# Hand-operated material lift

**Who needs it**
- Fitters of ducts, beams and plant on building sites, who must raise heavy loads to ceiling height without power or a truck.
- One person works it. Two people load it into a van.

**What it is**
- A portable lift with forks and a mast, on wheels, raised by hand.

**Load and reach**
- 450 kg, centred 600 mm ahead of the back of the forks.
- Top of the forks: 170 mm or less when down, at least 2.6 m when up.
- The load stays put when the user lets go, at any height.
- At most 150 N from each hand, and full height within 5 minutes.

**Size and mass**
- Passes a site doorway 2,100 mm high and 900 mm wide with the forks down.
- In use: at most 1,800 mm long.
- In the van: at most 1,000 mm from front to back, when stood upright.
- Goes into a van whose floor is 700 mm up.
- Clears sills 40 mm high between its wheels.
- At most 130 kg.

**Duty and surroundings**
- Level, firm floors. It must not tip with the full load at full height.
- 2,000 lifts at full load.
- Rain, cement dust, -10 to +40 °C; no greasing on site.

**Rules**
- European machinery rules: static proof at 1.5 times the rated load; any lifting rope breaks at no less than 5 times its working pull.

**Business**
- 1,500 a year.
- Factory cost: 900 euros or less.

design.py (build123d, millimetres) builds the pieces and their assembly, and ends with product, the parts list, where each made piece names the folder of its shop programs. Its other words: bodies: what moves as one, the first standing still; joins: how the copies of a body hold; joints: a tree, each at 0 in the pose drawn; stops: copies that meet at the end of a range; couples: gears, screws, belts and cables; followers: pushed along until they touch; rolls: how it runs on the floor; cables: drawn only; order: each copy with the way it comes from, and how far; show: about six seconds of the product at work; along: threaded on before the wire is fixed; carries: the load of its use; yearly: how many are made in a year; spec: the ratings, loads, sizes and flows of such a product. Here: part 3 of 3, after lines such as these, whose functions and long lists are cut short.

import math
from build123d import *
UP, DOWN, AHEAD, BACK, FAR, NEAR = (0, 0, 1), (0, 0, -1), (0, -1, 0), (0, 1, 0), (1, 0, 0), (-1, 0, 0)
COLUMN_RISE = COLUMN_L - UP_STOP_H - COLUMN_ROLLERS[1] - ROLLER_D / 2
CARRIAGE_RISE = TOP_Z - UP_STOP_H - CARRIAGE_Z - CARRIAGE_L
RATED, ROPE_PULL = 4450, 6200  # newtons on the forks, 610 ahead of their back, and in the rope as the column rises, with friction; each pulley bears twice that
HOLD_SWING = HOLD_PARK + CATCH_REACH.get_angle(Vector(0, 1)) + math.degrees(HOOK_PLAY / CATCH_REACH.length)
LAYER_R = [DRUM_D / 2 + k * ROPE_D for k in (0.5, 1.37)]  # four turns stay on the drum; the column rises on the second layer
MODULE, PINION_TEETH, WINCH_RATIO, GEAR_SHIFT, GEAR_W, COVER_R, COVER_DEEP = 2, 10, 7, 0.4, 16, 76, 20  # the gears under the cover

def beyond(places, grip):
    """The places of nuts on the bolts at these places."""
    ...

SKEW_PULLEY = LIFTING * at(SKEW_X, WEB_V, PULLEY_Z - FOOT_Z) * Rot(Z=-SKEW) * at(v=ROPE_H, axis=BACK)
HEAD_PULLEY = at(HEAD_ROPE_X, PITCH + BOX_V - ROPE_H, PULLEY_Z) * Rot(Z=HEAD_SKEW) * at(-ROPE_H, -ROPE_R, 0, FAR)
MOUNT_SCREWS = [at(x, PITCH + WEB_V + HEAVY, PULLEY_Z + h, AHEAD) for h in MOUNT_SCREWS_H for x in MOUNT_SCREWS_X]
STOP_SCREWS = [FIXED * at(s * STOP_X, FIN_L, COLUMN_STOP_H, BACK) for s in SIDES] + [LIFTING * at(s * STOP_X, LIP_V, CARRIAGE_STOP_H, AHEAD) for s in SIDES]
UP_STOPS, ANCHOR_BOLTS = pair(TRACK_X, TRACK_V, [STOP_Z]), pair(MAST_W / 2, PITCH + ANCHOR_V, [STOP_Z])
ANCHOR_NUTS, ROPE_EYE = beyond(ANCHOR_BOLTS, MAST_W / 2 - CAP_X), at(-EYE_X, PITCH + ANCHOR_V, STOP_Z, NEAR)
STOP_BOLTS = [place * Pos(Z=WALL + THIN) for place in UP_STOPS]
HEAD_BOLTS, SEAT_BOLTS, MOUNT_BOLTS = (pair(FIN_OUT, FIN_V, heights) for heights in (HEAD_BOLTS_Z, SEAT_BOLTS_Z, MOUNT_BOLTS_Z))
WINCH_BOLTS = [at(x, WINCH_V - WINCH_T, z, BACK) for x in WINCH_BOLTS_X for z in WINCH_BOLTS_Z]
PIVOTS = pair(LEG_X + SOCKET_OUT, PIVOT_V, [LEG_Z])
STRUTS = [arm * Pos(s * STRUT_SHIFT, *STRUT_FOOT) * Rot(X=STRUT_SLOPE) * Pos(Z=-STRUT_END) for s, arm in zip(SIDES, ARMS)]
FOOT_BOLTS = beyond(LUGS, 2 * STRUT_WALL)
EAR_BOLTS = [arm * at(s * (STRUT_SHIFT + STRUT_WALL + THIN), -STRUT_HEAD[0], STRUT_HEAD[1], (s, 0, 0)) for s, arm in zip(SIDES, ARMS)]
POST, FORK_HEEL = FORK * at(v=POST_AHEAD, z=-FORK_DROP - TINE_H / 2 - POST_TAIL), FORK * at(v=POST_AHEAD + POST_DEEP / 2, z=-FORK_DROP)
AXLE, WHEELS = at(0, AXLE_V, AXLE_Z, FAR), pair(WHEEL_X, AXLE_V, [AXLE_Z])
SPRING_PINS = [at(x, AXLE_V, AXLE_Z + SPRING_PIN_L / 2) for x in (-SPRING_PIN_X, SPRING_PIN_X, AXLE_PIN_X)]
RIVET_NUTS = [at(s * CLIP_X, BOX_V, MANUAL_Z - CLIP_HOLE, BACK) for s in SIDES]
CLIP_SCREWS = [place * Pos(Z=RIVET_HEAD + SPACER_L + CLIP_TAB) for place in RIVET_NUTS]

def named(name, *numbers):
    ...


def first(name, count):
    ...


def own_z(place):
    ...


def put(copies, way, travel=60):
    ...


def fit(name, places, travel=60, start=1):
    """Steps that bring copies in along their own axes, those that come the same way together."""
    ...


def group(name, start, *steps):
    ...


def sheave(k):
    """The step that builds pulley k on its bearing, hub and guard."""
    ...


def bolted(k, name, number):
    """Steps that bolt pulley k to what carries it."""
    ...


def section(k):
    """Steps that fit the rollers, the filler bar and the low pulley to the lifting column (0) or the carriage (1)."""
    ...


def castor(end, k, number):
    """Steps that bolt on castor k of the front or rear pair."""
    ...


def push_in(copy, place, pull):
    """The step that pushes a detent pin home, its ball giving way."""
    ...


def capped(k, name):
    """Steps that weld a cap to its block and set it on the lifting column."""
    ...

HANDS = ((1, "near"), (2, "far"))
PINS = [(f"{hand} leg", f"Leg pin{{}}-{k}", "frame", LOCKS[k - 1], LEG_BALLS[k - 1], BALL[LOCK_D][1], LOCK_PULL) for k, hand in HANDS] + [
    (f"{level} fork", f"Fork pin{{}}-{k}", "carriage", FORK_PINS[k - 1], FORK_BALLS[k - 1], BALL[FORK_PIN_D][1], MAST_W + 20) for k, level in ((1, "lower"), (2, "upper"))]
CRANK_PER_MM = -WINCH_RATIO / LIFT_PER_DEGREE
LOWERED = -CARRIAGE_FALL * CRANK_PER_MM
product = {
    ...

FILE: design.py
    "order": [
        group("base", ["Mast seat-1"], *fit("Seat nut", beyond(SEAT_BOLTS, 0), 20), put(["Cross tube-1"], BACK), put(["Hold-down lug-1"], AHEAD),
              *[step for k, way in ((1, NEAR), (2, FAR)) for step in (
                  put(named("Rear arm", k), UP, 120), put(named("Arm gusset", k), UP, 100), put(named("Rear pad", k), DOWN), put(named("Strut lug", k), UP), put(named("Inner cheek", k), AHEAD),
                  put(named("Socket roof", k), UP), put(named("Socket strap", k), DOWN), put(named("Outer cheek", k), way))]),
        {"put": ["@base"]},
        *[step for k, hand in HANDS for step in (
            *castor("Rear", k, k + 2),
            group(f"{hand} leg", named("Leg", k), put(named("Leg nose", k), UP), put(named("Front pad", k), DOWN, 100), *castor("Front", k, k),
                  put(named("Pivot sleeve", k), FAR)), put([f"@{hand} leg"], UP, 180))],
        *fit("Pivot bolt", PIVOTS, 90), *fit("Pivot nut", beyond(PIVOTS, 0), 30), *[push_in(copy, place, pull) for _, copy, _, place, *_, pull in PINS[:2]],
        group("mast", ["Fixed column-1"],  # the rope is reeved from its eye onward as the sections go in
              *fit("Rivet nut", RIVET_NUTS), put(first("Up stop", 2), UP),
              group("head", ["Head channel-1"], *fit("Head nut", beyond(HEAD_BOLTS, 0), 20), put(["Head cheek-1"], AHEAD, 120), put(["Head plate-1"], UP), *fit("Head lug", STOP_BOLTS),
                    sheave(1), {"put": ["@pulley 1"], "path": [list(Plane(HEAD_PULLEY).z_dir * 8), list(Plane(HEAD_PULLEY).x_dir * -150)]}, *bolted(1, "Top pulley bolt", 1)),
              put(["@head"], UP, 250), *fit("Head bolt", HEAD_BOLTS), *fit("Stop bolt", STOP_BOLTS),
              group("column", ["Lifting column-1"], *section(0), put(["Nut bar-1"], UP, 260), put(["Nut bar-2"], UP),
                    sheave(2), group("skew pulley", ["Pulley mount-1"], put(["@pulley 2"], own_z(SKEW_PULLEY)), *bolted(2, "Top pulley bolt", 2)),
                    {"put": ["@skew pulley"], "path": [[8, -10, 0], [0, -120, 0]]}, *fit("Mount washer", MOUNT_SCREWS), *fit("Mount screw", MOUNT_SCREWS),
                    group("rope eye", ["Rope eye-1"], put(["Anchor sleeve-1"], NEAR, 20)), put(["@rope eye"], UP, 90), put(["Anchor sleeve-2"], UP),
                    *capped(1, "Near cap"), *capped(2, "Far cap"), *fit("Cap bolt", ANCHOR_BOLTS, 90), *fit("Cap nut", ANCHOR_NUTS, 23)),
              put(["@column"], DOWN, 2000),
              group("carriage", ["Carriage-1"], *section(1), put(["Hold-down stub-2"], FAR), put(["Hold-down bolt-2"], NEAR)), put(["@carriage"], DOWN, 1250),
              put(first("Down stop", 4), DOWN, 120), *fit("Stop screw", STOP_SCREWS, 40)),
        put(["@mast"], UP, 260), *fit("Seat bolt", SEAT_BOLTS),
        group("hold-down", ["Hold-down stub-1"], put(["Hold-down spring-1"], NEAR), put(["Hold-down bar-1"], NEAR)), put(["@hold-down"], FAR),
        {"put": ["Hold-down bolt-1"], "path": [[-21, 0, 0], [0, 0, -100]]},
        group("winch mount", ["Winch mount-1"], *fit("Mount nut", beyond(MOUNT_BOLTS + WINCH_BOLTS, 0), 20),
              put(["Strut bracket-1"], BACK), put(["Wheel arm-1"], BACK), put(["Axle sleeve-1"], FAR, 120)),
        put(["@winch mount"], BACK), *fit("Mount bolt", MOUNT_BOLTS),
        *[put(named("Strut", k), Plane(place).y_dir) for k, place in enumerate(STRUTS, 1)], *fit("Strut bolt", FOOT_BOLTS + EAR_BOLTS, 30), *fit("Strut nut", beyond(FOOT_BOLTS + EAR_BOLTS, 0), 18),
        put([f"Winch {part}-1" for part in ("frame", "cover", "drum", "cranks", "brake")] + first("Winch grip", 2), BACK, 300), *fit("Winch bolt", WINCH_BOLTS, 30),
        put(["Axle-1"], FAR, 360), *fit("Wheel washer", WHEELS, 200), *fit("Loading wheel", WHEELS, 200), *fit("Wheel washer", WHEELS, 150, 3),
        *fit("Spring pin", SPRING_PINS, 40), *fit("Handle grip", WHEELS, 130),
        group("manual tube", ["Manual tube-1"], *fit("Tube clip", WHEELS, 110), *fit("Tube plug", WHEELS, 30)),
        *fit("Clip spacer", RIVET_NUTS), put(["@manual tube"], BACK), *fit("Clip screw", CLIP_SCREWS, 70),
        group("forks", ["Fork post-1"], *[put([rib], -Vector(own_z(POST)), 90) for rib in first("Post rib", 2)], put(first("Pin sleeve", 2), FAR, 170), put(["Fork back-1"], AHEAD), *fit("Tine", WHEELS)),
        put(["@forks"], DOWN, 300), *[push_in(copy, place, pull) for _, copy, _, place, *_, pull in PINS[2:]],
    ],
    "show": [
        {"move": {"crank": LOWERED}, "seconds": 1},
        {"move": {"hold-down": HOLD_SWING}, "seconds": 0.5},
        {"move": {"hold-down": 0}, "seconds": 0.5},
        {"move": {"crank": (CARRIAGE_RISE + COLUMN_RISE) * CRANK_PER_MM}, "seconds": 3},
        {"move": {"crank": 0}, "seconds": 1.5},
    ],
    "carries": [{"on": first("Tine", 2), "newtons": RATED}],

    "spec": {"size": [799, 1746, 1993], "grams": 134300,
             "loads": [{"on": f"Pulley-{k}", "newtons": 2 * ROPE_PULL, "way": way} for k, way in enumerate((DOWN, DOWN, UP, UP), 1)] + [{"on": "Cap bolt-1", "newtons": ROPE_PULL, "way": DOWN}],
             # The heaviest turn of the cranks: rated load, column rising, second layer of rope. It takes 37 N m before gear losses, about 120 N a hand
             "work": [{"drive": "crank", "by": "arm", "out": "drum", "travel": 360 / WINCH_RATIO, "newtons": ROPE_PULL * LAYER_R[1]}]},
}
